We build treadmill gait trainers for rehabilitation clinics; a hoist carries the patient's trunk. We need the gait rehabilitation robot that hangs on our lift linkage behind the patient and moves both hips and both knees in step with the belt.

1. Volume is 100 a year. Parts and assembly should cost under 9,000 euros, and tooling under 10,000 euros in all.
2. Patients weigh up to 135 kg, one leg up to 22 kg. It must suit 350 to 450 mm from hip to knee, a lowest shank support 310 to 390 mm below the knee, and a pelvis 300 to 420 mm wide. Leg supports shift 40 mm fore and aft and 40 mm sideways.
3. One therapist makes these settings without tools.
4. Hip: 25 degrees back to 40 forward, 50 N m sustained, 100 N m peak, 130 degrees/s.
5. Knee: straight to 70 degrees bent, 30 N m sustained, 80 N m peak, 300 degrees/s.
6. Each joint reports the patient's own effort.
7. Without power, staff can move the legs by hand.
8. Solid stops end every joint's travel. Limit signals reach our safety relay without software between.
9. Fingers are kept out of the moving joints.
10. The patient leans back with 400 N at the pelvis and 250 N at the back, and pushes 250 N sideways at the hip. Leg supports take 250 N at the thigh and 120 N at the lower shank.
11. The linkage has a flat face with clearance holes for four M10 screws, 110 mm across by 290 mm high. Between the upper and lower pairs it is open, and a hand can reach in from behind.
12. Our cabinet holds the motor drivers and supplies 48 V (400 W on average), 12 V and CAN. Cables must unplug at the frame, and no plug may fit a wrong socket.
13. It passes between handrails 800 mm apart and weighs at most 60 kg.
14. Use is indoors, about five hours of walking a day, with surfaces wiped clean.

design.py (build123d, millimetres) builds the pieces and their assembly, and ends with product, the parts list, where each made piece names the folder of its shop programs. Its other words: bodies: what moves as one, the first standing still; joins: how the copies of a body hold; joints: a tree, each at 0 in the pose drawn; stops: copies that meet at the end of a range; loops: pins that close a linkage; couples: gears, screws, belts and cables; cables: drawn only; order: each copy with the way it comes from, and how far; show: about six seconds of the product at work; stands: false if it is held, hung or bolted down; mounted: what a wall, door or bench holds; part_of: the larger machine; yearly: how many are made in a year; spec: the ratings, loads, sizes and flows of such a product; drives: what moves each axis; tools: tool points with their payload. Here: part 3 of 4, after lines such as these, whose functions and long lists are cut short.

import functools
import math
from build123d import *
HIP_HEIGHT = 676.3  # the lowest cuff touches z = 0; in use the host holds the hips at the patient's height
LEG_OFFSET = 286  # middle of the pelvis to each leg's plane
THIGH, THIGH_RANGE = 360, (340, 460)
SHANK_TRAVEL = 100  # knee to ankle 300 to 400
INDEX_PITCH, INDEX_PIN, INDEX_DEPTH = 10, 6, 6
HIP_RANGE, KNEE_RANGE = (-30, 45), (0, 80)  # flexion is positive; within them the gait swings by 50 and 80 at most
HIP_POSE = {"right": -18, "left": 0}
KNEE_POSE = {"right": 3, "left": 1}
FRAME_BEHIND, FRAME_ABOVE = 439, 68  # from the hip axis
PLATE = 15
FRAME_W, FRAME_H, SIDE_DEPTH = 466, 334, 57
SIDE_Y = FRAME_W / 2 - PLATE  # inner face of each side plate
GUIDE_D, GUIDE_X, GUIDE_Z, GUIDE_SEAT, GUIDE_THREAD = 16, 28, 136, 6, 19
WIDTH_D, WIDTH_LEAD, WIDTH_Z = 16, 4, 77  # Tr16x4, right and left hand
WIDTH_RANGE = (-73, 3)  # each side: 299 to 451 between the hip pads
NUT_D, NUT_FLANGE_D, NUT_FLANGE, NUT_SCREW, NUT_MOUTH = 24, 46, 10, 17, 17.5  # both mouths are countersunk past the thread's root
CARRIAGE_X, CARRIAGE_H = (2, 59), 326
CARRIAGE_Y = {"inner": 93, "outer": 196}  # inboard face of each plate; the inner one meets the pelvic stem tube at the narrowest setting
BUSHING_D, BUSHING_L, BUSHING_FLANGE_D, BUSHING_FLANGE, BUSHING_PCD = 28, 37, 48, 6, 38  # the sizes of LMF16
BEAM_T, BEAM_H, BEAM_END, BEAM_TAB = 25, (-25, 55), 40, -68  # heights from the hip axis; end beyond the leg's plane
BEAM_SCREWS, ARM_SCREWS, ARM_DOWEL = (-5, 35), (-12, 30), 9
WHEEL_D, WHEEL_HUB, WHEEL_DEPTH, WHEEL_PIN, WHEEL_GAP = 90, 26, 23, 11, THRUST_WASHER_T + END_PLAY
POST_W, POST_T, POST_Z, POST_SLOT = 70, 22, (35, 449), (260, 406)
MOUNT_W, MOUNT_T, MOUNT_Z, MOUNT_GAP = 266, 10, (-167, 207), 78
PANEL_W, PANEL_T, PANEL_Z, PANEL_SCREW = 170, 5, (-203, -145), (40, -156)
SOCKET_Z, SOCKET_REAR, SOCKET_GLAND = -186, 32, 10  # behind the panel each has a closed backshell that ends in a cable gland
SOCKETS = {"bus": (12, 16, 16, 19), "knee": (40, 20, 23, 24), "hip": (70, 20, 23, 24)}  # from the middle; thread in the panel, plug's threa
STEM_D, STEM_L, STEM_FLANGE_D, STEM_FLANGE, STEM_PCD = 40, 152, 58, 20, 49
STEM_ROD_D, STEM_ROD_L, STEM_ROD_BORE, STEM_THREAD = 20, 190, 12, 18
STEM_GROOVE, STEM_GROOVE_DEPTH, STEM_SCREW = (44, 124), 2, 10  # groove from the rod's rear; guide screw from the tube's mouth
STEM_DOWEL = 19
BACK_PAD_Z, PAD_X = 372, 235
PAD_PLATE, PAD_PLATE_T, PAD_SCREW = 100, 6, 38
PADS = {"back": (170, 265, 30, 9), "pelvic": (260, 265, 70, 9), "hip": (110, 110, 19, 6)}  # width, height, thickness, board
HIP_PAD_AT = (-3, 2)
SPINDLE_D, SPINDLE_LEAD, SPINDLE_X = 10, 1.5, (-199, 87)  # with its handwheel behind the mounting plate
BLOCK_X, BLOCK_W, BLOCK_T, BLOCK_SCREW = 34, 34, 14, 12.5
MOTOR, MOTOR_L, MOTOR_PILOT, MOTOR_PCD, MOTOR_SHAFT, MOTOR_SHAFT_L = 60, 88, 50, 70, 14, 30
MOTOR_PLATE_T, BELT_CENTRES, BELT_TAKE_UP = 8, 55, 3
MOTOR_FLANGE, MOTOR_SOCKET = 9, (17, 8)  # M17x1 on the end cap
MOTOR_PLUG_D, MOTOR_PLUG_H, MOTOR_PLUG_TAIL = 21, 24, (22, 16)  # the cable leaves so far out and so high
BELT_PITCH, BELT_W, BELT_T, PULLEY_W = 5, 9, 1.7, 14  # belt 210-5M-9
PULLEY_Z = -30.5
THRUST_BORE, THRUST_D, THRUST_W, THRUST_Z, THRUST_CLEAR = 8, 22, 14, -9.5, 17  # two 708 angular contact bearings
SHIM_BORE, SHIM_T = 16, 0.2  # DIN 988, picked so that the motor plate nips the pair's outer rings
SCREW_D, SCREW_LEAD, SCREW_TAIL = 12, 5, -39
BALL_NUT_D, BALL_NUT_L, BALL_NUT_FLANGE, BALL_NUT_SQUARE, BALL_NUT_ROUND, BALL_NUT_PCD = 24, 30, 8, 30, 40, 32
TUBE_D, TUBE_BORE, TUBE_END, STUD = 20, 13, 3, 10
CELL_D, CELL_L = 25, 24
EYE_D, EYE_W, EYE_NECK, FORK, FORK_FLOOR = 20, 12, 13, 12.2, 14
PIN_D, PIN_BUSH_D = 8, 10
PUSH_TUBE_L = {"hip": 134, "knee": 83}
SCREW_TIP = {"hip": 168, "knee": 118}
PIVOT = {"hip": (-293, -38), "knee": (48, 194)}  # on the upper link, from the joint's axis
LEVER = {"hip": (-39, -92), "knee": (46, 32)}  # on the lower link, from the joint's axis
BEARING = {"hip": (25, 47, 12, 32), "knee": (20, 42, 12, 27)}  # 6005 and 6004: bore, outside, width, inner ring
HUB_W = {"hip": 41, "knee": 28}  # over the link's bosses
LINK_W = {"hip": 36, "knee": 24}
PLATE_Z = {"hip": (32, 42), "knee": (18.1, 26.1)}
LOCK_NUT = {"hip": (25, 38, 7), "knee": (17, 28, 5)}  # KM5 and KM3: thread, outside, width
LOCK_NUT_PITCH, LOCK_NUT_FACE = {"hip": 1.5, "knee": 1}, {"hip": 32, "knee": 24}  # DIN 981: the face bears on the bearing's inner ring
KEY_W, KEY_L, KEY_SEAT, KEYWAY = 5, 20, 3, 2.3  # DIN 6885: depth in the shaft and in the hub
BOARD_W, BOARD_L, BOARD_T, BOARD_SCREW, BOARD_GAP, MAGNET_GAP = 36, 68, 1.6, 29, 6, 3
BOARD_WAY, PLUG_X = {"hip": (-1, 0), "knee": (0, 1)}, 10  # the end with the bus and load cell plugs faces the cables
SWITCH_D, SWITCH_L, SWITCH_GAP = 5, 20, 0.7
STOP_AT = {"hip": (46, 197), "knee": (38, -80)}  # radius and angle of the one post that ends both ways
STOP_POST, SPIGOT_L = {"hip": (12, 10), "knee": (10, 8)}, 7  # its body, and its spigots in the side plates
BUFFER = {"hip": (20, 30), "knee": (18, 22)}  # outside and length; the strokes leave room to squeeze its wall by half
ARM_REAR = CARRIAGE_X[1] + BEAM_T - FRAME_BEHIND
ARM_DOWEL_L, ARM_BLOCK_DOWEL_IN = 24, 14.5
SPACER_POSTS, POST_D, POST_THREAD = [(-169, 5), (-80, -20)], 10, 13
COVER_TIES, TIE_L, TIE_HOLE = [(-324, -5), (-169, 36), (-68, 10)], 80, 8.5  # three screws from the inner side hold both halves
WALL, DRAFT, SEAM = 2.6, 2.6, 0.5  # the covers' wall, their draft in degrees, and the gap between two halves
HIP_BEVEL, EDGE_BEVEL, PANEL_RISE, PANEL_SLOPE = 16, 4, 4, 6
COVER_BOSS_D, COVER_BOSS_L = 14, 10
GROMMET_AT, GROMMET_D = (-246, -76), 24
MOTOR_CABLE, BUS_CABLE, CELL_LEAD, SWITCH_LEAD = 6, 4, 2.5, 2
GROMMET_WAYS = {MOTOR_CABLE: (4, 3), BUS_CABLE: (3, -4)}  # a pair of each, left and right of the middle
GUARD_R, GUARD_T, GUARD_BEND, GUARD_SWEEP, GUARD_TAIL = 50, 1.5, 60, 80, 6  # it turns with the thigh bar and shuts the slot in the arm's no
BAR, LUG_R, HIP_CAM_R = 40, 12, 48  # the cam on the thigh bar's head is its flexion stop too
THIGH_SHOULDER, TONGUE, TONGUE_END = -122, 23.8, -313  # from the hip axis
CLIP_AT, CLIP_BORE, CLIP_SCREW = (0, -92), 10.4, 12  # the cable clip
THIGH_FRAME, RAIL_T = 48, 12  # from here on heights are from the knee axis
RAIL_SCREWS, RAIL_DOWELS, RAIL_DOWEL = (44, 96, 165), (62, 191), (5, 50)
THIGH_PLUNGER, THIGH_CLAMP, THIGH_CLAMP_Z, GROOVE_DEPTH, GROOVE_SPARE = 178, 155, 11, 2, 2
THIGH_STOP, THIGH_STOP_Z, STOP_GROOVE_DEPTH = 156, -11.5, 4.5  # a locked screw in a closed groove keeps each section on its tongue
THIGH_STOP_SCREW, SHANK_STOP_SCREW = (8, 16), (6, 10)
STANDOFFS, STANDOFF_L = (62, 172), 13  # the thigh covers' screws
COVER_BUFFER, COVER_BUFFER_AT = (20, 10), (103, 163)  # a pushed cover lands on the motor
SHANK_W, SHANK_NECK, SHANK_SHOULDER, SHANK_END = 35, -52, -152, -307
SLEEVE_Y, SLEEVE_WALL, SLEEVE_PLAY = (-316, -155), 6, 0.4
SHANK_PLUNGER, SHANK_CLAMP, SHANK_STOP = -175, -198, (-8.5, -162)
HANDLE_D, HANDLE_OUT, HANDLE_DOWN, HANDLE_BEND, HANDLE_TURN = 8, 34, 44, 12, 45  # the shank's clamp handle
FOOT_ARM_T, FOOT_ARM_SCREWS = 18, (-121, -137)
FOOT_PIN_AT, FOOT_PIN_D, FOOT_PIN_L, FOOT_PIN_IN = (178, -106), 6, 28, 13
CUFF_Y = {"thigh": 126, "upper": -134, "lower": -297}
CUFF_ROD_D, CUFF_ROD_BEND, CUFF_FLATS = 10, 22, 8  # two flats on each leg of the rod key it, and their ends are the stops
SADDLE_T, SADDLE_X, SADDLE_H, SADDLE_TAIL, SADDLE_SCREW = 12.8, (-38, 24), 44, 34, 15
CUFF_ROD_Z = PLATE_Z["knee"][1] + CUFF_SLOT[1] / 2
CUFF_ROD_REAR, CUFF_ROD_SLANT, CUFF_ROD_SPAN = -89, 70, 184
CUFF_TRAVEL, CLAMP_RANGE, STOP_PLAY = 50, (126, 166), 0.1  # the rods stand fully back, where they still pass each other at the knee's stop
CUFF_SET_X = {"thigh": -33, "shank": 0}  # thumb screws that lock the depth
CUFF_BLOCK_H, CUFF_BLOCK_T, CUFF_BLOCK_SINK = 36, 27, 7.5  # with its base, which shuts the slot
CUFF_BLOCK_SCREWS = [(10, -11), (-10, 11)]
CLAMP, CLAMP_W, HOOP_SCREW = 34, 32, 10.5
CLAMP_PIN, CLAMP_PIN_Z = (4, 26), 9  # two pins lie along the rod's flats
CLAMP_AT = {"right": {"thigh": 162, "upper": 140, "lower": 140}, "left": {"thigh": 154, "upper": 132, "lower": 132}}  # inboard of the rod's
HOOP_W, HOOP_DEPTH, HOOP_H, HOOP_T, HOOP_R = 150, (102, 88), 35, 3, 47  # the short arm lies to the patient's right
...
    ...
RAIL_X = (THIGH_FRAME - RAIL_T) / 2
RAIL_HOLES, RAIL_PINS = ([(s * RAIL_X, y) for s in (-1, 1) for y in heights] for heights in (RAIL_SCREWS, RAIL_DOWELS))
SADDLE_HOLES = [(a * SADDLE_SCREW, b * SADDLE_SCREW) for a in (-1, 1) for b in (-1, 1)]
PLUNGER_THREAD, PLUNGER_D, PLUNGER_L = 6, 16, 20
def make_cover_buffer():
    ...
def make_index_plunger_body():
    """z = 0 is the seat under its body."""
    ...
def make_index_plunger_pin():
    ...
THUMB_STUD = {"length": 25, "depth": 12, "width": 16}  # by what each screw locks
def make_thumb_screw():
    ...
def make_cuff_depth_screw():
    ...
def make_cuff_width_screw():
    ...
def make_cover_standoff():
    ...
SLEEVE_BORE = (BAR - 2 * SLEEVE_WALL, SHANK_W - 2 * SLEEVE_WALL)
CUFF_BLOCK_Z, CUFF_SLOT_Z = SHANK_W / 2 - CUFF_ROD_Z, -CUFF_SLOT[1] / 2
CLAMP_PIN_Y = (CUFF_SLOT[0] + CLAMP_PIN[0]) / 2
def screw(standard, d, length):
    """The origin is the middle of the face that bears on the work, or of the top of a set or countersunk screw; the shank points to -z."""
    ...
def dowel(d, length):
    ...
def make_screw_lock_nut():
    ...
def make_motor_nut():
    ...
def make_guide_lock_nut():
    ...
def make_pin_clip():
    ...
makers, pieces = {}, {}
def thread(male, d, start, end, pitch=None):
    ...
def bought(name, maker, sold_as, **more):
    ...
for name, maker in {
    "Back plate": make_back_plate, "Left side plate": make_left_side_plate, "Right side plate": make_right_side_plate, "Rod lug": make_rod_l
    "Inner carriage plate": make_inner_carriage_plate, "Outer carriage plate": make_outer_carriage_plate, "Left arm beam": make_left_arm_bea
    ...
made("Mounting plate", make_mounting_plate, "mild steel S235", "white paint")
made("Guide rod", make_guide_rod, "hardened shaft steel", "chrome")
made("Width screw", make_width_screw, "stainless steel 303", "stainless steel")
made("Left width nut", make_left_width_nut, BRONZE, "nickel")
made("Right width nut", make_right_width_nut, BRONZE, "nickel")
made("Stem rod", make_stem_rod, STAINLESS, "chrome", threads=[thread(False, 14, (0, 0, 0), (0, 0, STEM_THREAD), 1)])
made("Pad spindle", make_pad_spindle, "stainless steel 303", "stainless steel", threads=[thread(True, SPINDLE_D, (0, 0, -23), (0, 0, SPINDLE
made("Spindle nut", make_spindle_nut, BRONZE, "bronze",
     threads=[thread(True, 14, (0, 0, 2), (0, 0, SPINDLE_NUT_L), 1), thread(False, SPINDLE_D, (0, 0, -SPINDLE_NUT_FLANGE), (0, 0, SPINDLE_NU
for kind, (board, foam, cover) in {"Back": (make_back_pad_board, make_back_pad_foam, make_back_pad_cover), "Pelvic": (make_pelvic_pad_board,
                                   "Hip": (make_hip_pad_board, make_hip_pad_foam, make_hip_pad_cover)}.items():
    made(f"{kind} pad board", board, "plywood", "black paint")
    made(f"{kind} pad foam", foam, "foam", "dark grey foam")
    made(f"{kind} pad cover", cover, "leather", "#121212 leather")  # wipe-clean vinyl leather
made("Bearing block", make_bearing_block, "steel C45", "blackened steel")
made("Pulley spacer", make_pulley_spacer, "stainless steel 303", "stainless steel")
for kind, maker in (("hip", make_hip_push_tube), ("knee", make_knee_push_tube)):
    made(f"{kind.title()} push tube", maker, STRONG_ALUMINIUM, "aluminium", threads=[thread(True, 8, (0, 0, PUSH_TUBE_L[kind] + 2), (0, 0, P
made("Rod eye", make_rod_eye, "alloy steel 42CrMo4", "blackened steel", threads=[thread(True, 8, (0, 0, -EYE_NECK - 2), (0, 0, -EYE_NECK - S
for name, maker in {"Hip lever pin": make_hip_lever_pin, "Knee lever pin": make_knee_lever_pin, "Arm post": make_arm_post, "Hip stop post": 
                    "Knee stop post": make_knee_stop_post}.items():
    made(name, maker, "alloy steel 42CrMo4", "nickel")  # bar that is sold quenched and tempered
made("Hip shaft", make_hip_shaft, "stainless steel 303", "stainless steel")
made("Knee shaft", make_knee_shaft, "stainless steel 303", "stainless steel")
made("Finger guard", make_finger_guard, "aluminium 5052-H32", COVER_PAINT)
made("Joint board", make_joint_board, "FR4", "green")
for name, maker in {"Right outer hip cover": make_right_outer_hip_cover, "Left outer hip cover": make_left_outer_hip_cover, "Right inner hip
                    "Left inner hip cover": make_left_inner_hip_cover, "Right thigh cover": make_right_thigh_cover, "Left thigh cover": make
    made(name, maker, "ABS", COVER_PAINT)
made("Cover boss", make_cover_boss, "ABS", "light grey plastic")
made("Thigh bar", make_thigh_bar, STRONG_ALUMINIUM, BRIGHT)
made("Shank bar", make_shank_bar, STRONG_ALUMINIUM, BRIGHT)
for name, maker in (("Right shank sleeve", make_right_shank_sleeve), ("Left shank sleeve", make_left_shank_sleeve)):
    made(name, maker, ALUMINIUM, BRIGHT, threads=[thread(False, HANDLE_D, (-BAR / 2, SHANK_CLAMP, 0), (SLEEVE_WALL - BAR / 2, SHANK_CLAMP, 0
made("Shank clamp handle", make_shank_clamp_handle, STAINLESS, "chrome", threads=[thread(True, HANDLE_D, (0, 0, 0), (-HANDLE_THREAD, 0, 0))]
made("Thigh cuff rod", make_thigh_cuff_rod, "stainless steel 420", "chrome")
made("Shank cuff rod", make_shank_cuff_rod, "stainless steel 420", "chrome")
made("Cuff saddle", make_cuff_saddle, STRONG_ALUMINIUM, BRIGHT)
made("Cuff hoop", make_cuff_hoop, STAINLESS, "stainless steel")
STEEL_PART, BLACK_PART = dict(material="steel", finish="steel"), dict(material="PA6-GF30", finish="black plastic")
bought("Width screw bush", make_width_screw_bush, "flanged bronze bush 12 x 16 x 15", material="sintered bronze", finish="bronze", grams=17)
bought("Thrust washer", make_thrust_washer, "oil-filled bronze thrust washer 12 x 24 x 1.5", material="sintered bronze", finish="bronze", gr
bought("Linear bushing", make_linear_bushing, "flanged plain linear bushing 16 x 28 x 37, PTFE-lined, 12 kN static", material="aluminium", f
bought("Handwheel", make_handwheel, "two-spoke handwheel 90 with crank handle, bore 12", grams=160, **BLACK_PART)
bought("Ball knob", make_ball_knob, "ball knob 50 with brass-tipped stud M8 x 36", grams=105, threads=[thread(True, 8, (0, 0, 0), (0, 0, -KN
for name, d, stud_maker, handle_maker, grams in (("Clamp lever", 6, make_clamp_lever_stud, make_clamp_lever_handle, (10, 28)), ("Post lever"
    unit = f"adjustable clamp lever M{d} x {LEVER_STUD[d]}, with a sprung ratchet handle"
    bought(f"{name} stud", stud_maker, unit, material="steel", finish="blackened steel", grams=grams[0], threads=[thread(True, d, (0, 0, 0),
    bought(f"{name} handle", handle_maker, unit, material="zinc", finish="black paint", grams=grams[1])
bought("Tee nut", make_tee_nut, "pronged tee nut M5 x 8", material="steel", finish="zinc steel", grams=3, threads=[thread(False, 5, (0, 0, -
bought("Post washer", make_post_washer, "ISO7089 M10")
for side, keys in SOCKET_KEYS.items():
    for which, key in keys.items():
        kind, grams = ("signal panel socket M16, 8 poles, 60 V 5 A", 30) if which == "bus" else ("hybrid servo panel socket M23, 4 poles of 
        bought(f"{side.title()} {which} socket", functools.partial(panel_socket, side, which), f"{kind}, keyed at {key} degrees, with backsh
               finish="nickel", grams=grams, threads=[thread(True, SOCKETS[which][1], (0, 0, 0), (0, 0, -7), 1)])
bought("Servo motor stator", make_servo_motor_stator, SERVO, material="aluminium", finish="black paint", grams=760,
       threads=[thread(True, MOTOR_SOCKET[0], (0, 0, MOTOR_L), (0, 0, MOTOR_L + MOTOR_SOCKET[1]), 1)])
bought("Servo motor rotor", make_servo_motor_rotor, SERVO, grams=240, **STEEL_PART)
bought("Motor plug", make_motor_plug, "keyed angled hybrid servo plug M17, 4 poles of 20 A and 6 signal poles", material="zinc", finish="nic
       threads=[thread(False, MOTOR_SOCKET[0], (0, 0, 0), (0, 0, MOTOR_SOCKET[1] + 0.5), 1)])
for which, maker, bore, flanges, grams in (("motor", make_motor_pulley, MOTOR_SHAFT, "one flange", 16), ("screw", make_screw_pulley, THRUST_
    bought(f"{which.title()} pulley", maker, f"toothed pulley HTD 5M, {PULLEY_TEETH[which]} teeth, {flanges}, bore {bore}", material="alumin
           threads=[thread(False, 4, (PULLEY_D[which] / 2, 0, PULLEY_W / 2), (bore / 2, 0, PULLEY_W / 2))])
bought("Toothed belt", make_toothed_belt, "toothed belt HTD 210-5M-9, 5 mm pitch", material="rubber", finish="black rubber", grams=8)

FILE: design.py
for name, maker, grams in (("Screw bearing inner", make_screw_bearing_inner, 7), ("Screw bearing outer", make_screw_bearing_outer, 17)):
    bought(name, maker, "matched pair of angular contact ball bearings 708, 8 x 22 x 14", grams=grams, **STEEL_PART)
bought("Bearing shim", make_bearing_shim, f"shim ring DIN 988 {SHIM_BORE} x {THRUST_D} x {SHIM_T}, thickness picked at assembly", grams=0.3, **STEEL_PART)
for joint, screw_maker, nut_maker, grams in (("hip", make_hip_ball_screw, make_hip_ball_nut, 155), ("knee", make_knee_ball_screw, make_knee_ball_nut, 112)):
    unit = f"ball screw 12 x 5, {SCREW_TIP[joint] - SCREW_TAIL} long, with flanged nut and machined end"
    bought(f"{joint.title()} ball screw", screw_maker, unit, grams=grams, threads=[thread(True, 6, (0, 0, SCREW_TAIL), (0, 0, PULLEY_Z + 0.5))], **STEEL_PART)
    bought(f"{joint.title()} ball nut", nut_maker, unit, grams=95, **STEEL_PART)
bought("Screw lock nut", make_screw_lock_nut, "ISO7040 M6")
bought("Guide lock nut", make_guide_lock_nut, "ISO4035 M6")
bought("Motor nut", make_motor_nut, "ISO7040 M5")
bought("Load cell", make_load_cell, "in-line tension and compression load cell 3 kN, 2 mV/V, 350 ohm bridge, M8", material="stainless steel", finish="stainless steel", grams=55,
       threads=[thread(False, 8, (0, 0, 0), (0, 0, STUD + 1)), thread(False, 8, (0, 0, CELL_L), (0, 0, CELL_L - STUD - 1))])
bought("Eye bush", make_eye_bush, "bronze bush 8 x 10 x 12", material="sintered bronze", finish="bronze", grams=3)
bought("Trunnion bush", make_trunnion_bush, "flanged bronze bush 10 x 12 x 9", material="sintered bronze", finish="bronze", grams=3)
bought("Pin clip", make_pin_clip, "DIN6799 6")
bought("Hip bearing inner", make_hip_bearing_inner, "BEARING 6005")
bought("Hip bearing outer", make_hip_bearing_outer, "BEARING 6005")
bought("Knee bearing inner", make_knee_bearing_inner, "BEARING 6004")
bought("Knee bearing outer", make_knee_bearing_outer, "BEARING 6004")
for joint, maker, size, grams in (("hip", make_hip_lock_nut, "KM5 M25x1.5", 25), ("knee", make_knee_lock_nut, "KM3 M17x1", 13)):
    bought(f"{joint.title()} lock nut", maker, f"bearing lock nut {size}", grams=grams,
           threads=[thread(False, LOCK_NUT[joint][0], (0, 0, 0), (0, 0, LOCK_NUT[joint][2]), LOCK_NUT_PITCH[joint])], **STEEL_PART)
bought("Board spacer", make_board_spacer, "spacer sleeve 3.2 x 6 x 6", material="brass", finish="nickel", grams=1)
bought("Limit switch", make_limit_switch, "inductive proximity switch M5, 1.5 mm on all metals, 10 to 30 V, NPN, normally open", material="stainless steel", finish="stainless steel", grams=4,
       threads=[thread(True, SWITCH_D, (0, 0, 0), (0, 0, SWITCH_L), 0.5)])
bought("Encoder magnet", make_encoder_magnet, f"diametrically magnetised NdFeB disc magnet {MAGNET_D} x {MAGNET_H}, N35", material="NdFeB", finish="chrome", grams=0.6)
bought("Shaft key", make_shaft_key, f"parallel key DIN 6885 A {KEY_W} x {KEY_W} x {KEY_L}", material="stainless steel", finish="stainless steel", grams=4)
for joint, maker, grams in (("hip", make_hip_buffer, 7), ("knee", make_knee_buffer, 5)):
    bought(f"{joint.title()} buffer", maker, "urethane spring tube {} x {} x {}, 80 Shore A".format(STOP_POST[joint][0], *BUFFER[joint]), material="rubber", finish="black rubber", grams=grams)
bought("Cover buffer", make_cover_buffer, "FOOT 20x10")
bought("Cable clip", make_cable_clip, "nylon P-clip 10", material="PA6", finish="white plastic", grams=1)
bought("Grommet", make_grommet, "slit rubber strain-relief grommet 24 for four cables", material="rubber", finish="black rubber", grams=5)
PLUNGER = "spring index plunger M12x1, pin 6"
bought("Index plunger body", make_index_plunger_body, PLUNGER, material="stainless steel", finish="chrome", grams=28,
       threads=[thread(True, 12, (0, 0, 0), (0, 0, 0.2 - PLUNGER_THREAD), 1)])
bought("Index plunger pin", make_index_plunger_pin, PLUNGER, material="stainless steel", finish="chrome", grams=22)
bought("Thumb screw", make_thumb_screw, "knurled thumb screw DIN 464 M6 x 25", material="stainless steel", finish="stainless steel", grams=30,
       threads=[thread(True, 6, (0, 0, 0), (0, 0, THUMB_STUD["length"]))])
for what, maker, grams in (("depth", make_cuff_depth_screw, 27), ("width", make_cuff_width_screw, 28)):
    bought(f"Cuff {what} screw", maker, f"knurled thumb screw DIN 464 M6 x {THUMB_STUD[what]}, with nylon patch", material="stainless steel", finish="stainless steel", grams=grams,
           threads=[thread(True, 6, (0, 0, 0), (0, 0, THUMB_STUD[what]))])
bought("Cover standoff", make_cover_standoff, "hexagon standoff M4 x 13, male and female", material="brass", finish="nickel", grams=4,
       threads=[thread(True, 4, (0, 0, 0), (0, 0, -6)), thread(False, 4, (0, 0, STANDOFF_L), (0, 0, STANDOFF_L - 8))])
bought("Cover tie", make_cover_tie, "hexagon standoff M4 x 80, male and female", material="brass", finish="nickel", grams=28,
       threads=[thread(True, 4, (0, 0, 0), (0, 0, -TIE_STUD)), thread(False, 4, (0, 0, TIE_L), (0, 0, TIE_L - 8))])

# ================================================================ where every copy goes, and in which order
places, bodies, joins, joints, stops, loops, couples, drives, tools, cables = {}, {"frame": []}, [], [], [], [], [], [], [], []
benches = [[]]  # the list of steps that is being written lies on top
SCREW_KINDS = {"ISO4762": "Cap screw", "ISO7380": "Button screw", "ISO10642": "Countersunk screw", "ISO4026": "Set screw"}


def numbers(vector):
    return [round(v, 5) + 0.0 for v in vector]


def point(place, x=0, y=0, z=0):
    return numbers((place * Pos(x, y, z)).position)


def along(place, way=Z):
    """A direction of a place, in the product's frame."""
    return numbers((place * Pos(way)).position - place.position)


def copy(piece, place, body):
    places.setdefault(piece, []).append(place)
    name = f"{piece}-{len(places[piece])}"
    bodies.setdefault(body, []).append(name)
    return name


def step(names, way=None, travel=0, **more):
    benches[-1].append({"put": names, **({"from": list(way), "travel": travel} if way else {}), **more})
    return names


def fit(piece, place, body, way=None, travel=0, **more):
    """One copy that comes from way, a direction of its own place."""
    return step([copy(piece, place, body)], way and along(place, way), travel, **more)[0]


def fit_all(piece, where, body, travel):
    return step([copy(piece, place, body) for place in where], along(where[0]), travel)


def screws(standard, d, length, where, body, lock="thread lock"):
    """Thread lock is left off where it would touch ABS and under nylon nuts."""
    size = f"M{d}x{length}"
    name = f"{SCREW_KINDS[standard]} {size}" + (f", {lock}" if lock else "")
    bought(name, functools.partial(screw, standard, d, length), f"{standard} {size}", finish="stainless steel")
    return fit_all(name, where, body, length + 12)


def pin(d, length, place, body, into):
    name = f"Dowel pin {d}x{length}"
    bought(name, functools.partial(dowel, d, length), f"ISO2338 {d}x{length}")
    fitted = fit(name, place, body, Z, length + 5)
    joins.append([fitted, into, "press"])
    return fitted


def begin():
    benches.append([])


def finish(group, way=None, travel=0, **more):
    """Closes what was built aside since begin(), and puts it in."""
    steps = benches.pop()
    benches[-1].append({"group": group, "steps": steps})
    step([f"@{group}"], way, travel, **more)


def joint(name, kind, on, moves, place, way=Z, **more):
    joints.append({"name": name, "type": kind, "on": on, "moves": moves, "at": point(place), "axis": along(place, way), **more})


def ends(name, limits, *pairs):
    stops.extend({"joint": name, "at": at, "between": list(pair)} for at, pair in zip(limits, pairs))


def within(frame, where):
    return [frame * place for place in where]


def facing(frame, k, x=0, y=0, z=0):
    """A place on the k side (1 or -1) of a leg's plane, its z pointing away from that plane."""
    return frame * Pos(x, y, k * z) * Rot(90 - 90 * k, 0, 0)

def turned(origin, z_dir, x_dir):
    return Location(Plane(origin, x_dir=x_dir, z_dir=z_dir))


FRAME = Pos(-FRAME_BEHIND, 0, HIP_HEIGHT + FRAME_ABOVE)
SIDES = {"right": -1, "left": 1}
CABLE_SIDE = -1  # both knee modules are alike: their cables and boards lie on the left


def build_lever(piece, name, place, body, travel):
    """An adjustable clamp lever: its handle can be turned aside while its stud stays tight."""
    stud, handle = step([copy(f"{piece} stud", place, body), copy(f"{piece} handle", place, name)], along(place), travel)
    joint(name, "hinge", body, name, place, holds_by=[stud, handle])
    return stud


def build_pad(kind, place, body):
    title = kind.title()
    board = fit(f"{title} pad board", place, body)
    if kind != "hip":
        joins.extend([nut, board, "press"] for nut in fit_all("Tee nut", [place * Pos(a, b, PADS[kind][3]) for a, b in PAD_HOLES], body, 12))
    foam = fit(f"{title} pad foam", place, body, Z, 20)
    cover = fit(f"{title} pad cover", place, body, Z, PADS[kind][2] + 10)
    joins.extend([[foam, board, "glue"], [cover, board, "glue"]])
    return board


def build_stem_rod(kind, height, groove_way, body):
    """Rod, plate and pad, pushed into the stem tube from the front."""
    rear, face = PAD_X - PAD_PLATE_T - STEM_ROD_L, FRAME * turned((PAD_X, 0, height), X, Y)
    place = FRAME * turned((rear, 0, height), X, groove_way)
    begin()
    rod = fit("Stem rod", place, body)
    nut = fit("Spindle nut", place, body, -Z, 25) if kind == "pelvic" else None
    if nut:
        joins.append([nut, rod, "glue"])  # thread-locking compound
    fit("Pad plate", face * Pos(0, 0, -PAD_PLATE_T), body, Z, 10)
    screws("ISO4762", 14, 20, [face], body)
    begin()
    build_pad(kind, face, body)
    finish(f"{kind} pad", along(face), 20)
    screws("ISO7380", 5, 16, [facing(face, -1, a, b, PAD_PLATE_T) for a, b in PAD_HOLES], body)
    finish(f"{kind} pad on its rod", along(face), 110)
    return rod, nut, rear


def stem_range(tube_rear, rod_rear):
    at = tube_rear + STEM_L - STEM_SCREW - rod_rear
    return [at - STEM_GROOVE[1], at - STEM_GROOVE[0]]


def build_handwheel(place, body, shaft):
    wheel = fit("Handwheel", place, body, Z, 30)
    joins.append([pin(WHEEL_PIN_D, WHEEL_HUB, place * turned((-WHEEL_HUB / 2, 0, WHEEL_PIN), X, Y), body, wheel), shaft, "press"])


def build_carriage_plate(side, which):
    """A plate with its two linear bushings, which point toward the carriage's other plate."""
    s, body = SIDES[side], f"{side} carriage"
    middle, toward = s * (CARRIAGE_Y[which] + PLATE / 2), s if which == "inner" else -s
    begin()
    plate = fit(f"{which.title()} carriage plate", FRAME * Pos(0, middle - PLATE / 2, 0), body)
    flanges = [FRAME * turned((GUIDE_X, middle + toward * PLATE / 2, z), Y * toward, X) for z in GUIDE_HEIGHTS]
    fit_all("Linear bushing", flanges, body, 10)
    screws("ISO4762", 4, 12, [flange * Pos(a, b, BUSHING_FLANGE - HEAD_DEPTH[4]) for flange in flanges for a, b in circle_of(BUSHING_PCD)], body)
    finish(f"{side} {which} carriage plate", [0, s, 0], SIDE_Y + 60 - CARRIAGE_Y[which] + BUSHING_L)
    return plate


def build_pelvis():
    fit("Back plate", FRAME, "frame")
    step([copy("Rod lug", FRAME * Pos(0, 0, z), "frame") for z in GUIDE_HEIGHTS], [1, 0, 0], 20)
    screws("ISO4762", 6, 20, within(FRAME, sunk(LUG_HOLES, HEAD_DEPTH[6])), "frame")
    tube_rear = -PLATE - STEM_FLANGE
    tube_place = FRAME * Pos(tube_rear, 0, 0) * Location(STEM_PLANE)
    pelvic_tube = fit("Pelvic stem tube", tube_place, "frame", -Z, STEM_L)
    screws("ISO4762", 5, 30, [facing(tube_place, -1, a, b) for a, b in STEM_HOLES], "frame")
    lower_rod, _ = fit_all("Guide rod", [FRAME * turned((GUIDE_X, 0, z), Y, Z) for z in GUIDE_HEIGHTS], "frame", SIDE_Y + 30)
    inner = {side: build_carriage_plate(side, "inner") for side in SIDES}
    screw_place = FRAME * turned((GUIDE_X, 0, WIDTH_Z), Y, Z)
    width_screw = fit("Width screw", screw_place, "width screw", Z, 2 * WIDTH_END)
    turns = [-360 * travel / WIDTH_LEAD for travel in WIDTH_RANGE[::-1]]
    joint("pelvis width", "hinge", "frame", "width screw", screw_place, range=turns)
    for side, s in SIDES.items():
        body, outboard = f"{side} carriage", Y * s
        nut_place = FRAME * turned((GUIDE_X, s * CARRIAGE_Y["outer"], WIDTH_Z), outboard, Z)
        nut = fit(f"{side.title()} width nut", nut_place, body, Z, 80, lead=s * WIDTH_LEAD, at=point(nut_place))
        build_carriage_plate(side, "outer")
        screws("ISO7380", 5, 25, [nut_place * Pos(k * NUT_SCREW, 0, PLATE) for k in (-1, 1)], body)
        begin()
        plate = fit(f"{side.title()} side plate", FRAME * Pos(0, s * SIDE_Y, 0), "frame")
        bush = fit("Width screw bush", FRAME * turned((GUIDE_X, s * SIDE_Y, WIDTH_Z), outboard, Z), "frame", -Z, 25)
        joins.append([bush, plate, "press"])
        finish(f"{side} side plate", list(outboard), 50)
        screws("ISO10642", 8, 25, within(FRAME, spots(outboard, *[(GUIDE_X, s * FRAME_W / 2, z) for z in GUIDE_HEIGHTS])), "frame")
        fit("Thrust washer", FRAME * turned((GUIDE_X, s * FRAME_W / 2, WIDTH_Z), outboard, Z), "frame", Z, 30)
        build_handwheel(FRAME * turned((GUIDE_X, s * (FRAME_W / 2 + WHEEL_GAP), WIDTH_Z), outboard, Z if s > 0 else -X), "width screw", width_screw)
        beam = FRAME * Pos(CARRIAGE_X[1], 0, -FRAME_ABOVE)
        beam_copy = fit(f"{side.title()} arm beam", beam, body, X, 20)
        screws("ISO4762", 8, 30, within(beam, sunk(beam_holes(s)[0], HEAD_DEPTH[8])), body)
        pin(PIN_D, ARM_DOWEL_L, beam * turned((BEAM_T - ARM_DOWEL_L / 2, s * LEG_OFFSET, ARM_DOWEL), X, Y), body, beam_copy)
        knob = fit("Ball knob", FRAME * Pos(GUIDE_X, s * (CARRIAGE_Y["outer"] + PLATE / 2), -GUIDE_Z - GUIDE_D / 2), body, -Z, 30)
        joint(f"{side} carriage", "slide", "frame", body, nut_place, range=list(WIDTH_RANGE), holds_by=[knob, lower_rod])
        couples.append({"follows": f"{side} carriage", "drive": "pelvis width", "ratio": -WIDTH_LEAD / 360, "between": [nut, width_screw], **({"left": True} if s < 0 else {})})
        ends(f"{side} carriage", WIDTH_RANGE, (inner[side], pelvic_tube), (nut, bush))
    screws("ISO4762", 6, 30, within(FRAME, SIDE_HOLES), "frame")

    # pelvic pad, moved by the rear handwheel
    rod, nut, rod_rear = build_stem_rod("pelvic", 0, -Z, "pelvic pad")
    under = tube_place * turned((0, 0, STEM_L - STEM_SCREW), -X, Y)
    guide = screws("ISO4026", 6, 16, [under * Pos(0, 0, STEM_ROD_D / 2 - STEM_GROOVE_DEPTH + 16.2)], "frame")[0]  # it stays 0.2 off the groove's floor
    fit("Guide lock nut", under * Pos(0, 0, STEM_D / 2), "frame", Z, 10)
    spindle_place = FRAME * Location(STEM_PLANE)
    spindle = fit("Pad spindle", spindle_place, "pad spindle", -Z, 130)
    limits = stem_range(tube_rear, rod_rear)
    joint("pelvic pad wheel", "hinge", "frame", "pad spindle", spindle_place, range=[-360 * travel / SPINDLE_LEAD for travel in limits[::-1]])
    joint("pelvic pad depth", "slide", "frame", "pelvic pad", spindle_place, range=limits)
    couples.append({"follows": "pelvic pad depth", "drive": "pelvic pad wheel", "ratio": -SPINDLE_LEAD / 360, "between": [nut, spindle]})
    ends("pelvic pad depth", limits, (rod, guide), (rod, guide))

    # back post and back pad
    post = fit("Back post", FRAME * Pos(-PLATE, 0, 0), "frame", -X, 10)
    screws("ISO4762", 8, 35, within(FRAME, sunk(POST_HOLES, -POST_T)), "frame")
    stem = FRAME * Pos(-PLATE, 0, BACK_PAD_Z) * Location(STEM_PLANE)
    begin()
    back_tube = fit("Back stem tube", stem, "back stem")
    key = pin(10, 24, facing(stem, -1, -STEM_DOWEL, 0, -11.5), "back stem", back_tube)
    finish("back stem", [1, 0, 0], 20)
    fit("Post washer", facing(stem, -1, 0, 0, POST_T), "back stem", Z, 10)
    lever = build_lever("Post lever", "back stem lever", stem * turned((0, 0, LEVER_STUD[10] - POST_T - 2), -Z, -Y), "back stem", 45)
    limits = [POST_SLOT[0] + STEM_DOWEL - BACK_PAD_Z, POST_SLOT[1] - BACK_PAD_Z]
    joint("back pad height", "slide", "frame", "back stem", stem, X, range=limits, holds_by=[back_tube, post])
    ends("back pad height", limits, (key, post), (lever, post))
    rod, _, rod_rear = build_stem_rod("back", BACK_PAD_Z, Y, "back pad")
    lever = build_lever("Clamp lever", "back pad lever", stem * turned((0, STEM_GROOVE_DEPTH - STEM_ROD_D / 2, STEM_L - STEM_SCREW), -Y, -Z), "back stem", 20)
    limits = stem_range(-PLATE, rod_rear)
    joint("back pad depth", "slide", "back stem", "back pad", stem, range=limits, holds_by=[lever, rod])
    ends("back pad depth", limits, (rod, lever), (rod, lever))

    # socket panel, mounting plate and rear handwheel
    panel = FRAME * Pos(-PLATE, 0, 0)
    fit("Socket panel", panel, "frame", -X, 10)
    screws("ISO4762", 5, 16, within(FRAME, sunk(PANEL_HOLES, -PANEL_T)), "frame")
    for side, s in SIDES.items():
        for which, (y, *_) in SOCKETS.items():
            fit(f"{side.title()} {which} socket", panel * turned((-PANEL_T, s * y, SOCKET_Z), -X, Z), "frame", Z, SOCKET_REAR + 5)
    fit_all("Mounting spacer", within(FRAME, SPACER_HOLES), "frame", 10)
    fit("Mounting plate", FRAME * Pos(-PLATE - MOUNT_GAP, 0, 0), "frame", -X, 130)
    screws("ISO10642", 10, 100, within(FRAME, sunk(SPACER_HOLES, -MOUNT_GAP - MOUNT_T)), "frame")
    build_handwheel(FRAME * turned((SPINDLE_X[0] + WHEEL_DEPTH, 0, 0), -X, Z), "pad spindle", spindle)


# Motor to joint: 105 to 153 at the hip and 63 to 86 at the knee, by the lever's angle, at 87 % efficiency.
# Rated torque is the least in the whole range; the drivers limit peak torque and the hip's speed.
JOINT_RATING = {"hip": (58, 120, 150), "knee": (35, 90, 349)}  # rated and peak N m, degrees a second


def actuator_place(kind, upper, lower):
    """The actuator's place between its trunnions on the upper link and the lever's pin, and the length between them."""
    pivot, eye = (upper * Pos(*PIVOT[kind])).position, (lower * Pos(*LEVER[kind])).position
    way = (eye - pivot).normalized()
    return turned(pivot, way, Vector(along(upper)).cross(way)), (eye - pivot).length


def actuator_at(kind, flexion):
    return actuator_place(kind, Location(), Rot(0, 0, flexion if kind == "hip" else -flexion))


def motor_plug_place(actuator, k):
    """Its cable leaves past the push rod, on the k side."""
    return actuator * Pos(BELT_CENTRES, 0, MOTOR_FACE + MOTOR_L) * Rot(0, 0, k * 150)


def build_actuator(name, kind, upper, lower, upper_body, lower_body, limits, k):
    place, length = actuator_place(kind, upper, lower)
    head, rod, spindle, rotor = (f"{name} {part}" for part in ("actuator", "push rod", "screw", "rotor"))
    title, nut_face = kind.title(), place * Pos(0, 0, length - EYE_NECK - CELL_L - PUSH_TUBE_L[kind])
    motor, screw_place, eye_place = place * Pos(BELT_CENTRES, 0, MOTOR_FACE), place * Rot(0, 0, 180), place * Pos(0, 0, length)
    begin()
    fit("Bearing block", place, head)
    bearing = place * Pos(0, 0, THRUST_Z)
    fit("Bearing shim", bearing * Pos(0, 0, THRUST_W), head, -Z, 20)
    step([copy("Screw bearing outer", bearing, head), copy("Screw bearing inner", bearing, spindle)], along(place, -Z), 20)
    fit("Motor plate", place, head, -Z, 10)
    screws("ISO4762", 4, 20, [place * Pos(a, b, BLOCK_T / 2) for a, b in BLOCK_HOLES], head)
    begin()
    ball_screw_copy, nut = step([copy(f"{title} ball screw", screw_place, spindle), copy(f"{title} ball nut", nut_face, rod)])
    tube = fit(f"{title} push tube", nut_face, rod, Z, PUSH_TUBE_L[kind])
    screws("ISO4762", 4, 16, [facing(nut_face, -1, a, b, BALL_NUT_FLANGE) for a, b in BALL_NUT_HOLES], rod)
    cell = fit("Load cell", eye_place * Pos(0, 0, -EYE_NECK - CELL_L), rod, Z, 12)
    eye = fit("Rod eye", eye_place, rod, Z, 12)
    joins.extend([[cell, tube, "glue"], [eye, cell, "glue"]])  # thread-locking compound
    joins.append([fit("Eye bush", eye_place * turned((0, -EYE_W / 2, 0), Y, X), rod, Z, 16), eye, "press"])
    finish(f"{name} push rod", along(place), 50)
    fit("Pulley spacer", place * Pos(0, 0, PULLEY_Z + PULLEY_W), spindle, -Z, 35)
    wheel_place = screw_place * Pos(0, 0, PULLEY_Z)
    driven = fit("Screw pulley", wheel_place, spindle, -Z, 25)
    fit("Screw lock nut", facing(wheel_place, -1), spindle, Z, 10)
    screws("ISO4026", 4, 5, within(wheel_place, spots(X, (THRUST_BORE / 2 + 4.5, 0, PULLEY_W / 2))), spindle)
    stator_copy, rotor_copy = step([copy("Servo motor stator", motor, head), copy("Servo motor rotor", motor, rotor)], along(place), 35)
    screws("ISO7380", 5, 25, [facing(motor, -1, a, b, MOTOR_PLATE_T) for a, b in MOTOR_HOLES], head, lock=False)
    fit_all("Motor nut", [motor * Pos(a, b, MOTOR_FLANGE) for a, b in MOTOR_HOLES], head, 12)
    wheel_place = place * Pos(BELT_CENTRES, 0, PULLEY_Z)
    driver = fit("Motor pulley", wheel_place, rotor, -Z, 25)
    screws("ISO4026", 4, 5, within(wheel_place, spots(X, (MOTOR_SHAFT / 2 + 4.5, 0, PULLEY_W / 2))), rotor)
    belt = fit("Toothed belt", place * Pos(0, 0, PULLEY_Z + (PULLEY_W - BELT_W) / 2), head, in_place="wound")  # round the screw's pulley, then over the open end of the motor's
    fit("Motor plug", motor_plug_place(place, k), head, Z, 12)
    finish(f"{name} actuator", along(place, -Z), 30)

    stroke = [actuator_at(kind, angle)[1] - length for angle in limits]
    ways = [upper * actuator_at(kind, angle)[0] for angle in range(limits[0], limits[1] + 1, 5)]
    rock = [Vector(along(place)).get_signed_angle(Vector(along(way)), Vector(along(upper))) for way in ways]
    joint(f"{name} trunnion", "hinge", upper_body, head, place, Y, range=[round(min(rock) - 0.5, 1), round(max(rock) + 0.5, 1)])
    joint(f"{name} stroke", "slide", head, rod, place, range=[round(stroke[0] - 0.5, 1), round(stroke[1] + 0.5, 1)])
    joint(f"{name} screw", "hinge", head, spindle, place)
    joint(f"{name} rotor", "hinge", head, rotor, motor)
    loops.append({"between": [rod, lower_body], "at": point(eye_place), "axis": along(upper)})
    couples.append({"follows": f"{name} screw", "drive": f"{name} stroke", "ratio": -360 / SCREW_LEAD, "between": [ball_screw_copy, nut], "unit": True})
    couples.append({"follows": f"{name} rotor", "drive": f"{name} screw", "between": [driver, driven], "belt": belt})
    rated, peak, speed = JOINT_RATING[kind]
    drives.append({"joint": name, "by": [stator_copy, rotor_copy], "rated": rated, "peak": peak, "speed": speed, "brake": False})


def pin_lever(kind, lower, k, body):
    """The pin through the lever's fork and the rod eye; its head lies on the k side."""
    place = facing(lower, k, *LEVER[kind])
    fit(f"{kind.title()} lever pin", place, body, Z, LINK_W[kind] + 8)
    fit("Pin clip", place * Pos(0, 0, -LINK_W[kind] / 2 - 0.25 - CLIP_T) * Rot(0, 0, 0 if kind == "hip" else -90 * k), body, -X, 12)


def build_side_plate(kind, piece, upper, k, upper_body, lower_body):
    """A side plate with its joint bearing and trunnion bush."""
    plate = fit(piece, upper, upper_body)
    place = facing(upper, k, z=HUB_W[kind] / 2)
    outer, _ = step([copy(f"{kind.title()} bearing outer", place, upper_body), copy(f"{kind.title()} bearing inner", place, lower_body)], along(place), 30)
    bush = fit("Trunnion bush", facing(upper, k, *PIVOT[kind], TRUNNION_Z), upper_body, -Z, 12)
    joins.extend([[outer, plate, "press"], [bush, plate, "press"]])


def board_place(kind, upper, k):
    return upper * turned((0, 0, k * (PLATE_Z[kind][1] + BOARD_GAP + BOARD_T)), Z * -k, Vector(BOARD_WAY[kind]).cross(Z * -k))


def build_shaft(kind, upper, lower, k, upper_body, lower_body):
    """Stop post with its buffer, and the shaft from the k side; the key goes in behind the first bearing."""
    at = polar(*STOP_AT[kind])
    post = fit(f"{kind.title()} stop post", facing(upper, -k, *at), upper_body, Z, SPIGOT_L + 5)
    joins.append([fit(f"{kind.title()} buffer", facing(upper, -k, *at, -BUFFER[kind][1] / 2), upper_body, Z, 60), post, "glue"])
    shaft = fit(f"{kind.title()} shaft", facing(lower, k), lower_body, Z, 90)
    fit("Shaft key", lower * turned((BEARING[kind][0] / 2 - KEY_SEAT, 0, 0), X, Z), lower_body, Z, 6)
    return shaft


def build_sensors(kind, upper, k, upper_body, lower_body, shaft):
    """The shaft's nut is locked; then magnet, limit switches and joint board go on from the k side."""
    outer = PLATE_Z[kind][1]
    nut = fit(f"{kind.title()} lock nut", facing(upper, -k, z=HUB_W[kind] / 2 + BEARING[kind][2]), lower_body, Z, 15)
    joins.append([nut, shaft, "glue"])  # thread-locking compound
    joins.append([fit("Encoder magnet", facing(upper, k, z=outer + BOARD_GAP - MAGNET_GAP - MAGNET_H), lower_body, Z, 8), shaft, "glue"])
    fit_all("Limit switch", [facing(upper, k, a, b, SWITCH_TIP[kind]) for a, b in SWITCHES[kind]], upper_body, 30)
    fit_all("Board spacer", [facing(upper, k, a, b, outer) for a, b in BOARD_HOLES[kind]], upper_body, 10)
    fit("Joint board", board_place(kind, upper, k), upper_body, -Z, 10)
    screws("ISO7380", 3, 12, [facing(upper, k, a, b, outer + BOARD_GAP + BOARD_T) for a, b in BOARD_HOLES[kind]], upper_body)


def hand(k):
    return "Right" if k > 0 else "Left"


def leg_places(side):
    """Hip arm, thigh bar, lower thigh and shank: x forward, y up, z to the patient's right."""
    arm = Pos(0, SIDES[side] * LEG_OFFSET, HIP_HEIGHT) * Location(Plane.XZ)
    thigh = arm * Rot(0, 0, HIP_POSE[side])
    knee = thigh * Pos(0, -THIGH)
    return arm, thigh, knee, knee * Rot(0, 0, -KNEE_POSE[side])


def build_hip_arm(side):
    arm, thigh, _, _ = leg_places(side)
    out, title, body, link, (inner, outer) = -SIDES[side], side.title(), f"{side} carriage", f"{side} thigh", PLATE_Z["hip"]

    def plate_screws(k):
        screws("ISO4762", 5, 16, [facing(arm, k, a, b, outer - HEAD_DEPTH[5]) for a, b in SPACER_POSTS], body)
        screws("ISO4762", 6, 16, [facing(arm, k, a, b, outer - HEAD_DEPTH[6]) for a, b in ARM_BLOCK_HOLES], body)

    build_side_plate("hip", f"{hand(out)} hip plate", arm, out, body, link)
    begin()
    block = fit("Arm block", arm * Pos(ARM_REAR, 0), body)
    for k in (-1, 1):
        for a, b in ARM_BLOCK_PINS:
            pin(PIN_D, ARM_DOWEL_L, facing(arm, k, a, b, inner - ARM_BLOCK_DOWEL_IN), body, block)
    finish(f"{side} arm block", along(arm, Z * -out), 15)
    fit_all("Arm post", [facing(arm, -out, a, b) for a, b in SPACER_POSTS], body, 10)
    plate_screws(out)
    shaft = build_shaft("hip", arm, thigh, out, body, link)
    begin()
    bar = fit("Thigh bar", thigh, link)
    clip = facing(thigh, CABLE_SIDE, *CLIP_AT, LINK_W["hip"] / 2)
    fit("Cable clip", clip, link, Z, 10)
    screws("ISO7380", 4, 8, [clip * Pos(CLIP_SCREW, 0, 2)], link)
    fit("Finger guard", thigh, link, X, 10)
    screws("ISO7380", 4, 8, within(thigh, sunk(GUARD_HOLES, -GUARD_T)), link)
    build_actuator(f"{side} hip", "hip", arm, thigh, body, link, HIP_RANGE, out)
    pin_lever("hip", thigh, out, link)
    finish(f"{side} hip drive", along(arm, Z * -out), 80)
    begin()
    build_side_plate("hip", f"{hand(-out)} hip plate", arm, -out, body, link)
    finish(f"{side} inner hip plate", along(arm, Z * -out), 30)
    plate_screws(-out)
    build_sensors("hip", arm, out, body, link, shaft)
    begin()
    cover = fit(f"{title} outer hip cover", arm, body)
    feet = [facing(arm, -out, a, b, -outer - COVER_BOSS_L) for a, b in COVER_TIES]
    joins.extend([each, cover, "glue"] for each in fit_all("Cover boss", feet, body, 60))
    fit_all("Cover tie", sunk(feet, -COVER_BOSS_END), body, 60)
    finish(f"{side} outer hip cover", along(arm, Z * out), 110)
    begin()
    cover = fit(f"{title} inner hip cover", arm, body)
    joins.append([fit("Grommet", arm * turned((*GROMMET_AT, -out * outer), Z * -out, X * -out), body, Z, 8), cover, "snap"])
    finish(f"{side} inner hip cover", along(arm, Z * -out), 50)
    screws("ISO7380", 4, 10, [facing(arm, -out, a, b, outer + WALL) for a, b in COVER_TIES], body, lock=False)
    pad = arm * turned((*HIP_PAD_AT, -out * (outer + WALL)), Z * -out, X if out < 0 else -Y)
    begin()
    joins.append([build_pad("hip", pad, body), cover, "glue"])
    finish(f"{side} hip pad", along(pad), 10)
    joint(f"{side} hip", "hinge", body, link, arm, range=[end - HIP_POSE[side] for end in HIP_RANGE])
    return bar


def build_plunger(name, place, body, bar):
    """An index plunger whose pin is pulled before the length is set."""
    _, pin_copy = step([copy("Index plunger body", place, body), copy("Index plunger pin", place, f"{name} pin")], along(place), 25)
    joint(f"{name} pin", "slide", body, f"{name} pin", place, range=[0, INDEX_DEPTH + 1], holds_by=[bodies[body][-1], pin_copy])
    return {f"{name} pin": INDEX_DEPTH + 1}


def cuff_place(side, which):
    _, _, knee, shank = leg_places(side)
    return facing(knee if which == "thigh" else shank, -SIDES[side], 0, CUFF_Y[which], CUFF_ROD_Z)


def build_cuff(side, which, on):
    """The rod slides fore and aft in its block or saddle, the clamp across on the rod; neither turns or comes off when its screw is slack."""
    place, name, out, at, kind = cuff_place(side, which), f"{side} {which} cuff", -SIDES[side], CLAMP_AT[side][which], "thigh" if which == "thigh" else "shank"
    centre = place * Pos(CUFF_ROD_REAR, 0, -at)
    if kind == "shank":
        fit("Cuff block base", place, on, Z, 10)
    begin()
    rod = fit(f"{kind.title()} cuff rod", place, f"{name} rod")
    clamp = fit("Cuff clamp", centre, name, -Z, CUFF_ROD_SPAN - at + CLAMP_W)
    keys = [pin(*CLAMP_PIN, centre * turned((-CLAMP_PIN[1] / 2, s * CLAMP_PIN_Y, CLAMP_PIN_Z), X, Y), name, clamp) for s in (-1, 1)]
    if kind == "shank":
        face = centre * turned((CLAMP / 2, 0, 0), X, Z * out)
        fit("Cuff hoop", face, name, Z, 10)
        screws("ISO7380", 5, 12, [face * Pos(0, s * HOOP_SCREW, HOOP_T) for s in (-1, 1)], name)
    width_lock = fit("Cuff width screw", centre * turned((-CUFF_ROD_D / 2, 0, 0), -X, Y), name, Z, 25)
    finish(name, along(place, -X), 110)
    if kind == "shank":
        holder = fit("Cuff block", place, on, Z, 15)
        screws("ISO4762", 5, 25, [place * Pos(a, b, CUFF_BLOCK_Z + CUFF_BLOCK_T - CUFF_BLOCK_SINK) for a, b in CUFF_BLOCK_SCREWS], on)
    else:
        holder = fit("Cuff saddle", place, on, Z, 15)
        screws("ISO4762", 5, 14, [place * Pos(a, b, CUFF_SLOT_Z + SADDLE_T - HEAD_DEPTH[5]) for a, b in SADDLE_HOLES], on)
    depth_lock = fit("Cuff depth screw", place * Pos(CUFF_SET_X[kind], 0, CUFF_ROD_D / 2), on, Z, 25)
    joint(f"{name} depth", "slide", on, f"{name} rod", place, X, range=[0, CUFF_TRAVEL], holds_by=[depth_lock, rod])
    ends(f"{name} depth", (0, CUFF_TRAVEL), (rod, holder), (rod, holder))
    limits = [end - at for end in CLAMP_RANGE]
    joint(f"{name} width", "slide", f"{name} rod", name, centre, -Z, range=limits, holds_by=[width_lock, rod])
    ends(f"{name} width", limits, (keys[0], rod), (keys[0], rod))
    return clamp


def build_lower_leg(side, thigh_bar):
    _, _, knee, shank = leg_places(side)
    out, body, link, sleeve_body, outer = -SIDES[side], f"{side} lower thigh", f"{side} shank", f"{side} lower shank", PLATE_Z["knee"][1]
    begin()
    first = CABLE_SIDE
    build_side_plate("knee", f"{hand(first)} thigh plate", knee, first, body, link)
    for which, s in (("front", 1), ("rear", -1)):
        begin()
        rail = fit(f"{which.title()} thigh rail", knee * Pos(s * RAIL_X, 0), body)
        for y in RAIL_DOWELS:
            pin(*RAIL_DOWEL, knee * Pos(s * RAIL_X, y, -RAIL_DOWEL[1] / 2), body, rail)
        finish(f"{side} {which} rail", along(knee, Z * -first), 15)
    screws("ISO4762", 5, 20, [facing(knee, first, a, b, outer) for a, b in RAIL_HOLES], body)
    shaft = build_shaft("knee", knee, shank, first, body, link)
    begin()
    shank_bar = fit("Shank bar", shank, link)
    foot_arm = fit("Foot lifter arm", shank, link, X, 10)
    pin(FOOT_PIN_D, FOOT_PIN_L, shank * turned((*FOOT_PIN_AT, 0), X, Y) * Pos(0, 0, -FOOT_PIN_IN), link, foot_arm)
    screws("ISO4762", 6, 45, within(shank, spots(-X, *[(HEAD_DEPTH[6] - BAR / 2, y, 0) for y in FOOT_ARM_SCREWS])), link)
    build_actuator(f"{side} knee", "knee", knee, shank, body, link, KNEE_RANGE, CABLE_SIDE)
    pin_lever("knee", shank, first, link)
    finish(f"{side} knee drive", along(knee, Z * -first), 70)
    begin()
    build_side_plate("knee", f"{hand(-first)} thigh plate", knee, -first, body, link)
    finish(f"{side} second thigh plate", along(knee, Z * -first), 30)
    screws("ISO4762", 5, 20, [facing(knee, -first, a, b, outer) for a, b in RAIL_HOLES], body)
    build_sensors("knee", knee, first, body, link, shaft)
    build_cuff(side, "thigh", body)
    for k in (1, -1):
        fit_all("Cover standoff", [facing(knee, k, 0, y, outer) for y in STANDOFFS], body, 10)
        begin()
        cover = fit(f"{hand(k)} thigh cover", knee, body)
        joins.append([fit("Cover buffer", facing(knee, k, *COVER_BUFFER_AT, outer + STANDOFF_L + PANEL_RISE), body, -Z, 50), cover, "glue"])
        finish(f"{side} thigh, {hand(k).lower()} cover", along(knee, Z * k), 60)
        screws("ISO7380", 4, 10, [facing(knee, k, 0, y, outer + STANDOFF_L + WALL) for y in STANDOFFS], body, lock=False)
    finish(f"{side} knee module", along(knee, -Y), 200)
    joint(f"{side} knee", "hinge", body, link, knee, -Z, range=[end - KNEE_POSE[side] for end in KNEE_RANGE])

    stop = screws("ISO7380", *THIGH_STOP_SCREW, within(knee, spots(-X, (-THIGH_FRAME / 2, THIGH_STOP, THIGH_STOP_Z))), body)[0]
    pulled = build_plunger(f"{side} thigh", knee * turned((-TONGUE / 2 - 0.1 - PLUNGER_THREAD, THIGH_PLUNGER, 0), -X, Y), body, thigh_bar)
    thumb = fit("Thumb screw", knee * turned((GROOVE_DEPTH - TONGUE / 2, THIGH_CLAMP, THIGH_CLAMP_Z), -X, Y), body, Z, 30)
    joint(f"{side} thigh length", "slide", f"{side} thigh", body, knee, -Y, range=list(THIGH_SLIDE), holds_by=[thumb, thigh_bar], after=pulled)
    ends(f"{side} thigh length", THIGH_SLIDE, (stop, thigh_bar), (stop, thigh_bar))

    fit(f"{side.title()} shank sleeve", shank, sleeve_body, -Y, 165)
    stop = screws("ISO7380", *SHANK_STOP_SCREW, [facing(shank, out, *SHANK_STOP, SHANK_W / 2)], sleeve_body)[0]
    pulled = build_plunger(f"{side} shank", facing(shank, out, 0, SHANK_PLUNGER, SHANK_W / 2), sleeve_body, shank_bar)
    handle = fit("Shank clamp handle", shank * Pos(GROOVE_DEPTH - (SLEEVE_BORE[0] - SLEEVE_PLAY) / 2, SHANK_CLAMP) * Rot(HANDLE_TURN, 0, 0), sleeve_body, -X, 15)
    joint(f"{side} shank length", "slide", link, sleeve_body, shank, -Y, range=[0, SHANK_TRAVEL], holds_by=[handle, shank_bar], after=pulled)
    ends(f"{side} shank length", (0, SHANK_TRAVEL), (stop, shank_bar), (stop, shank_bar))
    build_cuff(side, "upper", link)
    clamp = build_cuff(side, "lower", sleeve_body)
    tools.append({"on": clamp, "at": point(places["Cuff clamp"][-1], CLAMP / 2), "payload_kg": 8})  # shank and foot of a patient of 135 kg


def build_leg(side):
    begin()
    build_lower_leg(side, build_hip_arm(side))
    finish(f"{side} leg", [1, 0, 0], 30)
    beam = FRAME * Pos(CARRIAGE_X[1], 0, -FRAME_ABOVE)
    screws("ISO4762", 10, 35, within(beam, sunk(beam_holes(SIDES[side])[1], HEAD_DEPTH[10])), f"{side} carriage")


build_pelvis()
for side in SIDES:
    build_leg(side)

# ================================================================ electrics
# Rails, all from the cabinet in the host's column, through the six panel sockets (three a leg, each keyed differently):
#   48 V from an isolating supply, 25 A peak, fused: four servo drivers of 6 A rated and 16 A peak each, with a braking resistor.
#   The host's safety relay takes the torque off all drivers (their safe-torque-off inputs) and opens the contactor ahead of them.
#   It has two channels; its two stop buttons and one limit switch of each joint must all be closed in either. No software lies in this chain.
#   Nothing here carries more than 48 V, so the frame has no earth wire; the shields end on the sockets' shells.
#   12 V, 0.8 A, fused at 1 A: joint boards and limit switches. 3.3 V, 0.1 A: made on each joint board for its sensor, controller and load cell bridge.
#   5 V, 0.2 A from each driver: that motor's encoder.
# Each hip and knee motor: its own driver, by a hybrid cable of 6 (3 x 0.75 mm2, shield, two encoder pairs and the thermal switch's pair) from its own socket to its plug.
#   The driver stops when the thermal switch opens. No brakes: the legs must give way without power.
# Each joint board: 12 V, CAN and the two limit lines, by a six-core bus cable of 4 from the leg's bus socket, on plug J1.
#   Each leg has a bus of its own, ended in the host and on the knee's board, where the solder jumpers for the terminator and the address are closed.
# Each load cell: plug J2 of its joint's board, by a lead of 2.5. The angle sensor sits on the board.
# Each limit switch: plug J3 or J4, by a lead of 2, and on through J1 to the relay. It conducts over its cam, so a broken lead or a lost supply stops the drives too.
# All cables are held in the sockets' glands and in the grommet, the knee's two in the thigh bar's clip as well.
# The hip motor's cable passes under the push rod and rises on its outer side, in one bend of about 5 diameters that follows the actuator's rocking.
# Loops in the hip arm feed the hip's swing and its load cell's stroke, loops under the thigh cover the thigh's length and the knee's stroke.


def cable(d, *ways):
    """Each way is a body, a place on it, and the stations (point, direction) that the cable passes there."""
    through = [[body, point(place, *at), along(place, Vector(heading).normalized())] for body, place, *stations in ways for at, heading in stations]
    cables.append({"d": d, "finish": "black rubber", "through": through})


def plug(body, board, across, end):
    return body, board, ((across * PLUG_X, end * BOARD_L / 2, BOARD_T + 2), (0, -end, 0))


def wire_leg(side):
    arm, thigh, knee, shank = leg_places(side)
    s, out, k, carriage, link, module = SIDES[side], -SIDES[side], CABLE_SIDE, f"{side} carriage", f"{side} thigh", f"{side} lower thigh"
    (hip_drive, hip_length), (knee_drive, knee_length) = actuator_place("hip", arm, thigh), actuator_place("knee", knee, shank)
    hip_board, knee_board = board_place("hip", arm, out), board_place("knee", knee, k)
    tail = ((MOTOR_PLUG_TAIL[0], 0, MOTOR_PLUG_TAIL[1]), -X)

    def into_arm(socket, shift, d, way):
        dx, dy = way * GROMMET_WAYS[d][0], GROMMET_WAYS[d][1]
        x, y = GROMMET_AT[0] + dx, GROMMET_AT[1] + dy
        return (("frame", FRAME, ((-PLATE - PANEL_T + SOCKET_REAR, s * SOCKETS[socket][0] + shift, SOCKET_Z), X)),
                (carriage, arm, ((x - 60 + dx, y - 6 + dy, s * 150), (1, 0.1, -s)), ((x, y, s * 62), Z * -s), ((x, y, s * 38), Z * -s)))

    def down_the_thigh(lane, dx):
        return ((carriage, arm, ((-195, -92 - dx, k * (lane - 22)), (1, 0, k * 0.5)), *[((x, y, k * lane), way) for x, y, way in HIP_LOOP]),
                (link, thigh, *[((CLIP_AT[0] + dx, CLIP_AT[1] + dy, k * (LINK_W["hip"] / 2 + CLIP_BORE / 2 + 1)), -Y) for dy in (12, -12)]),
                (module, knee, ((dx, 210, k * 30.5), -Y)))

    def under_the_cover(loop):
        return module, knee, *[((x, y, k * z), way) for x, y, z, way in loop]

    cable(MOTOR_CABLE, *into_arm("hip", 0, MOTOR_CABLE, -1), (carriage, arm, ((-244, -80, s * 5), (0.5, -0.1, out))),
          (f"{side} hip actuator", hip_drive, ((3, out * 24, 90), (1, 0, 0.4))), (f"{side} hip actuator", motor_plug_place(hip_drive, out), tail))
    cable(MOTOR_CABLE, *into_arm("knee", 0, MOTOR_CABLE, 1), *down_the_thigh(22.5, 2), under_the_cover(THIGH_MOTOR_LOOP), (f"{side} knee actuator", motor_plug_place(knee_drive, k), tail))
    cable(BUS_CABLE, *into_arm("bus", -2.2, BUS_CABLE, -1), (carriage, arm, ((-205, -70, s * 27), (1, 0.5, 0)), ((-150, -22, s * 16), (1, 0.7, -s * 0.8)), ((-122, -6, out * 32), (0.5, 0, out)),
                                                      ((-92, -3, out * 47), X), ((-68, -3, out * 47), X)), plug(carriage, hip_board, -1, 1))
    cable(BUS_CABLE, *into_arm("bus", 2.2, BUS_CABLE, 1), *down_the_thigh(28, -3), under_the_cover(THIGH_BUS_LOOP), plug(module, knee_board, -1, 1))
    cable(CELL_LEAD, (f"{side} hip push rod", hip_drive, ((0, out * CELL_D / 2, hip_length - EYE_NECK - CELL_L / 2), Y * out), ((0, out * 18.5, hip_length - 50), -Z)),
          (carriage, arm, *[((x, y, out * z), (u, v, out * w)) for x, y, z, (u, v, w) in HIP_CELL_LOOP]), plug(carriage, hip_board, 1, 1))
    cable(CELL_LEAD, (f"{side} knee push rod", knee_drive, ((0, k * CELL_D / 2, knee_length - EYE_NECK - CELL_L / 2), Y * k)), under_the_cover(KNEE_CELL_LOOP), plug(module, knee_board, 1, 1))
    for kind, body, upper, board, way in (("hip", carriage, arm, hip_board, out), ("knee", module, knee, knee_board, k)):
        for (x, y), bends in zip(SWITCHES[kind], SWITCH_BENDS[kind]):
            start = (x, y, way * (SWITCH_TIP[kind] + SWITCH_L))
            stations = [((a, b, way * (PLATE_Z[kind][1] + rise)), heading) for a, b, rise, heading in bends]
            across = math.copysign(1, (board.inverse() * upper * Pos(stations[-1][0])).position.X)
            cable(SWITCH_LEAD, (body, upper, (start, Z * way), *stations), plug(body, board, across, -1))


HIP_LOOP = [(-146, -35, Y), (-146, 5, Y), (-123, 28, X), (-100, 5, -Y), (-100, -8, -Y), (-70, -38, X)]
HIP_CELL_LOOP = [(-195, -76, 25, -X), (-216, -56, 29, Y), (-195, -36, 29, X), (-150, -30, 28, X), (-120, -18, 37, (1, 0.4, 1)), (-92, -10, 47, X), (-68, -8, 47, X)]
KNEE_CELL_LOOP = [(54, 84, 30, Y), (40, 99, 33, -X), (PLUG_X + 2, 74, 34, -Y)]
THIGH_MOTOR_LOOP = [(40, 176, 33, (1, -0.6, 0)), (94, 126, 36, (0.3, -1, 0)), (104, 60, 30, -Y), (104, 12, 26, -Y), (84, -8, 24, -X), (64, 12, 23, Y), (64, 76, 22, Y)]
THIGH_BUS_LOOP = [(24, 178, 33, (1, -0.7, 0)), (85, 126, 39, -Y), (84, 20, 37, -Y), (66, 2, 37, -X), (48, 20, 37, Y), (46, 66, 38, Y), (20, 88, 36, -X), (-PLUG_X, 64, 34, -Y)]
SWITCH_BENDS = {"hip": [[(0, 29, 2.5, X), (28, 23, 2.5, (1, -0.5, 0)), (39, 14, 2.5, -Y)], [(0, 38, 2.5, (1, -0.3, 0)), (42, 6, 2.5, -Y), (41, -5, 2.5, -Y)]],  # where each lead turns, and how high over the plate
                "knee": [[(22, -46, 14, -X), (12, -43, 6, (-0.6, 0.6, 0))], [(27, -52, 14, -X), (-3, -48, 6, (-1, 0.4, 0))]]}
for side in SIDES:
    wire_leg(side)


def stride(right_hip, right_knee, left_hip, left_knee):
    """One instant of the gait, in degrees of flexion."""
    angles = {"right hip": right_hip - HIP_POSE["right"], "right knee": right_knee - KNEE_POSE["right"], "left hip": left_hip - HIP_POSE["left"], "left knee": left_knee - KNEE_POSE["left"]}
    return {"move": angles, "seconds": 0.5}


GAIT = [(-5, 45), (18, 65), (32, 25), (28, 4), (18, 15), (4, 8), (-10, 5), (-16, 15)]  # hip and knee through one cycle, from toe off


def copies(piece):
    shape = makers[piece]()
    return [place * shape for place in places[piece]]
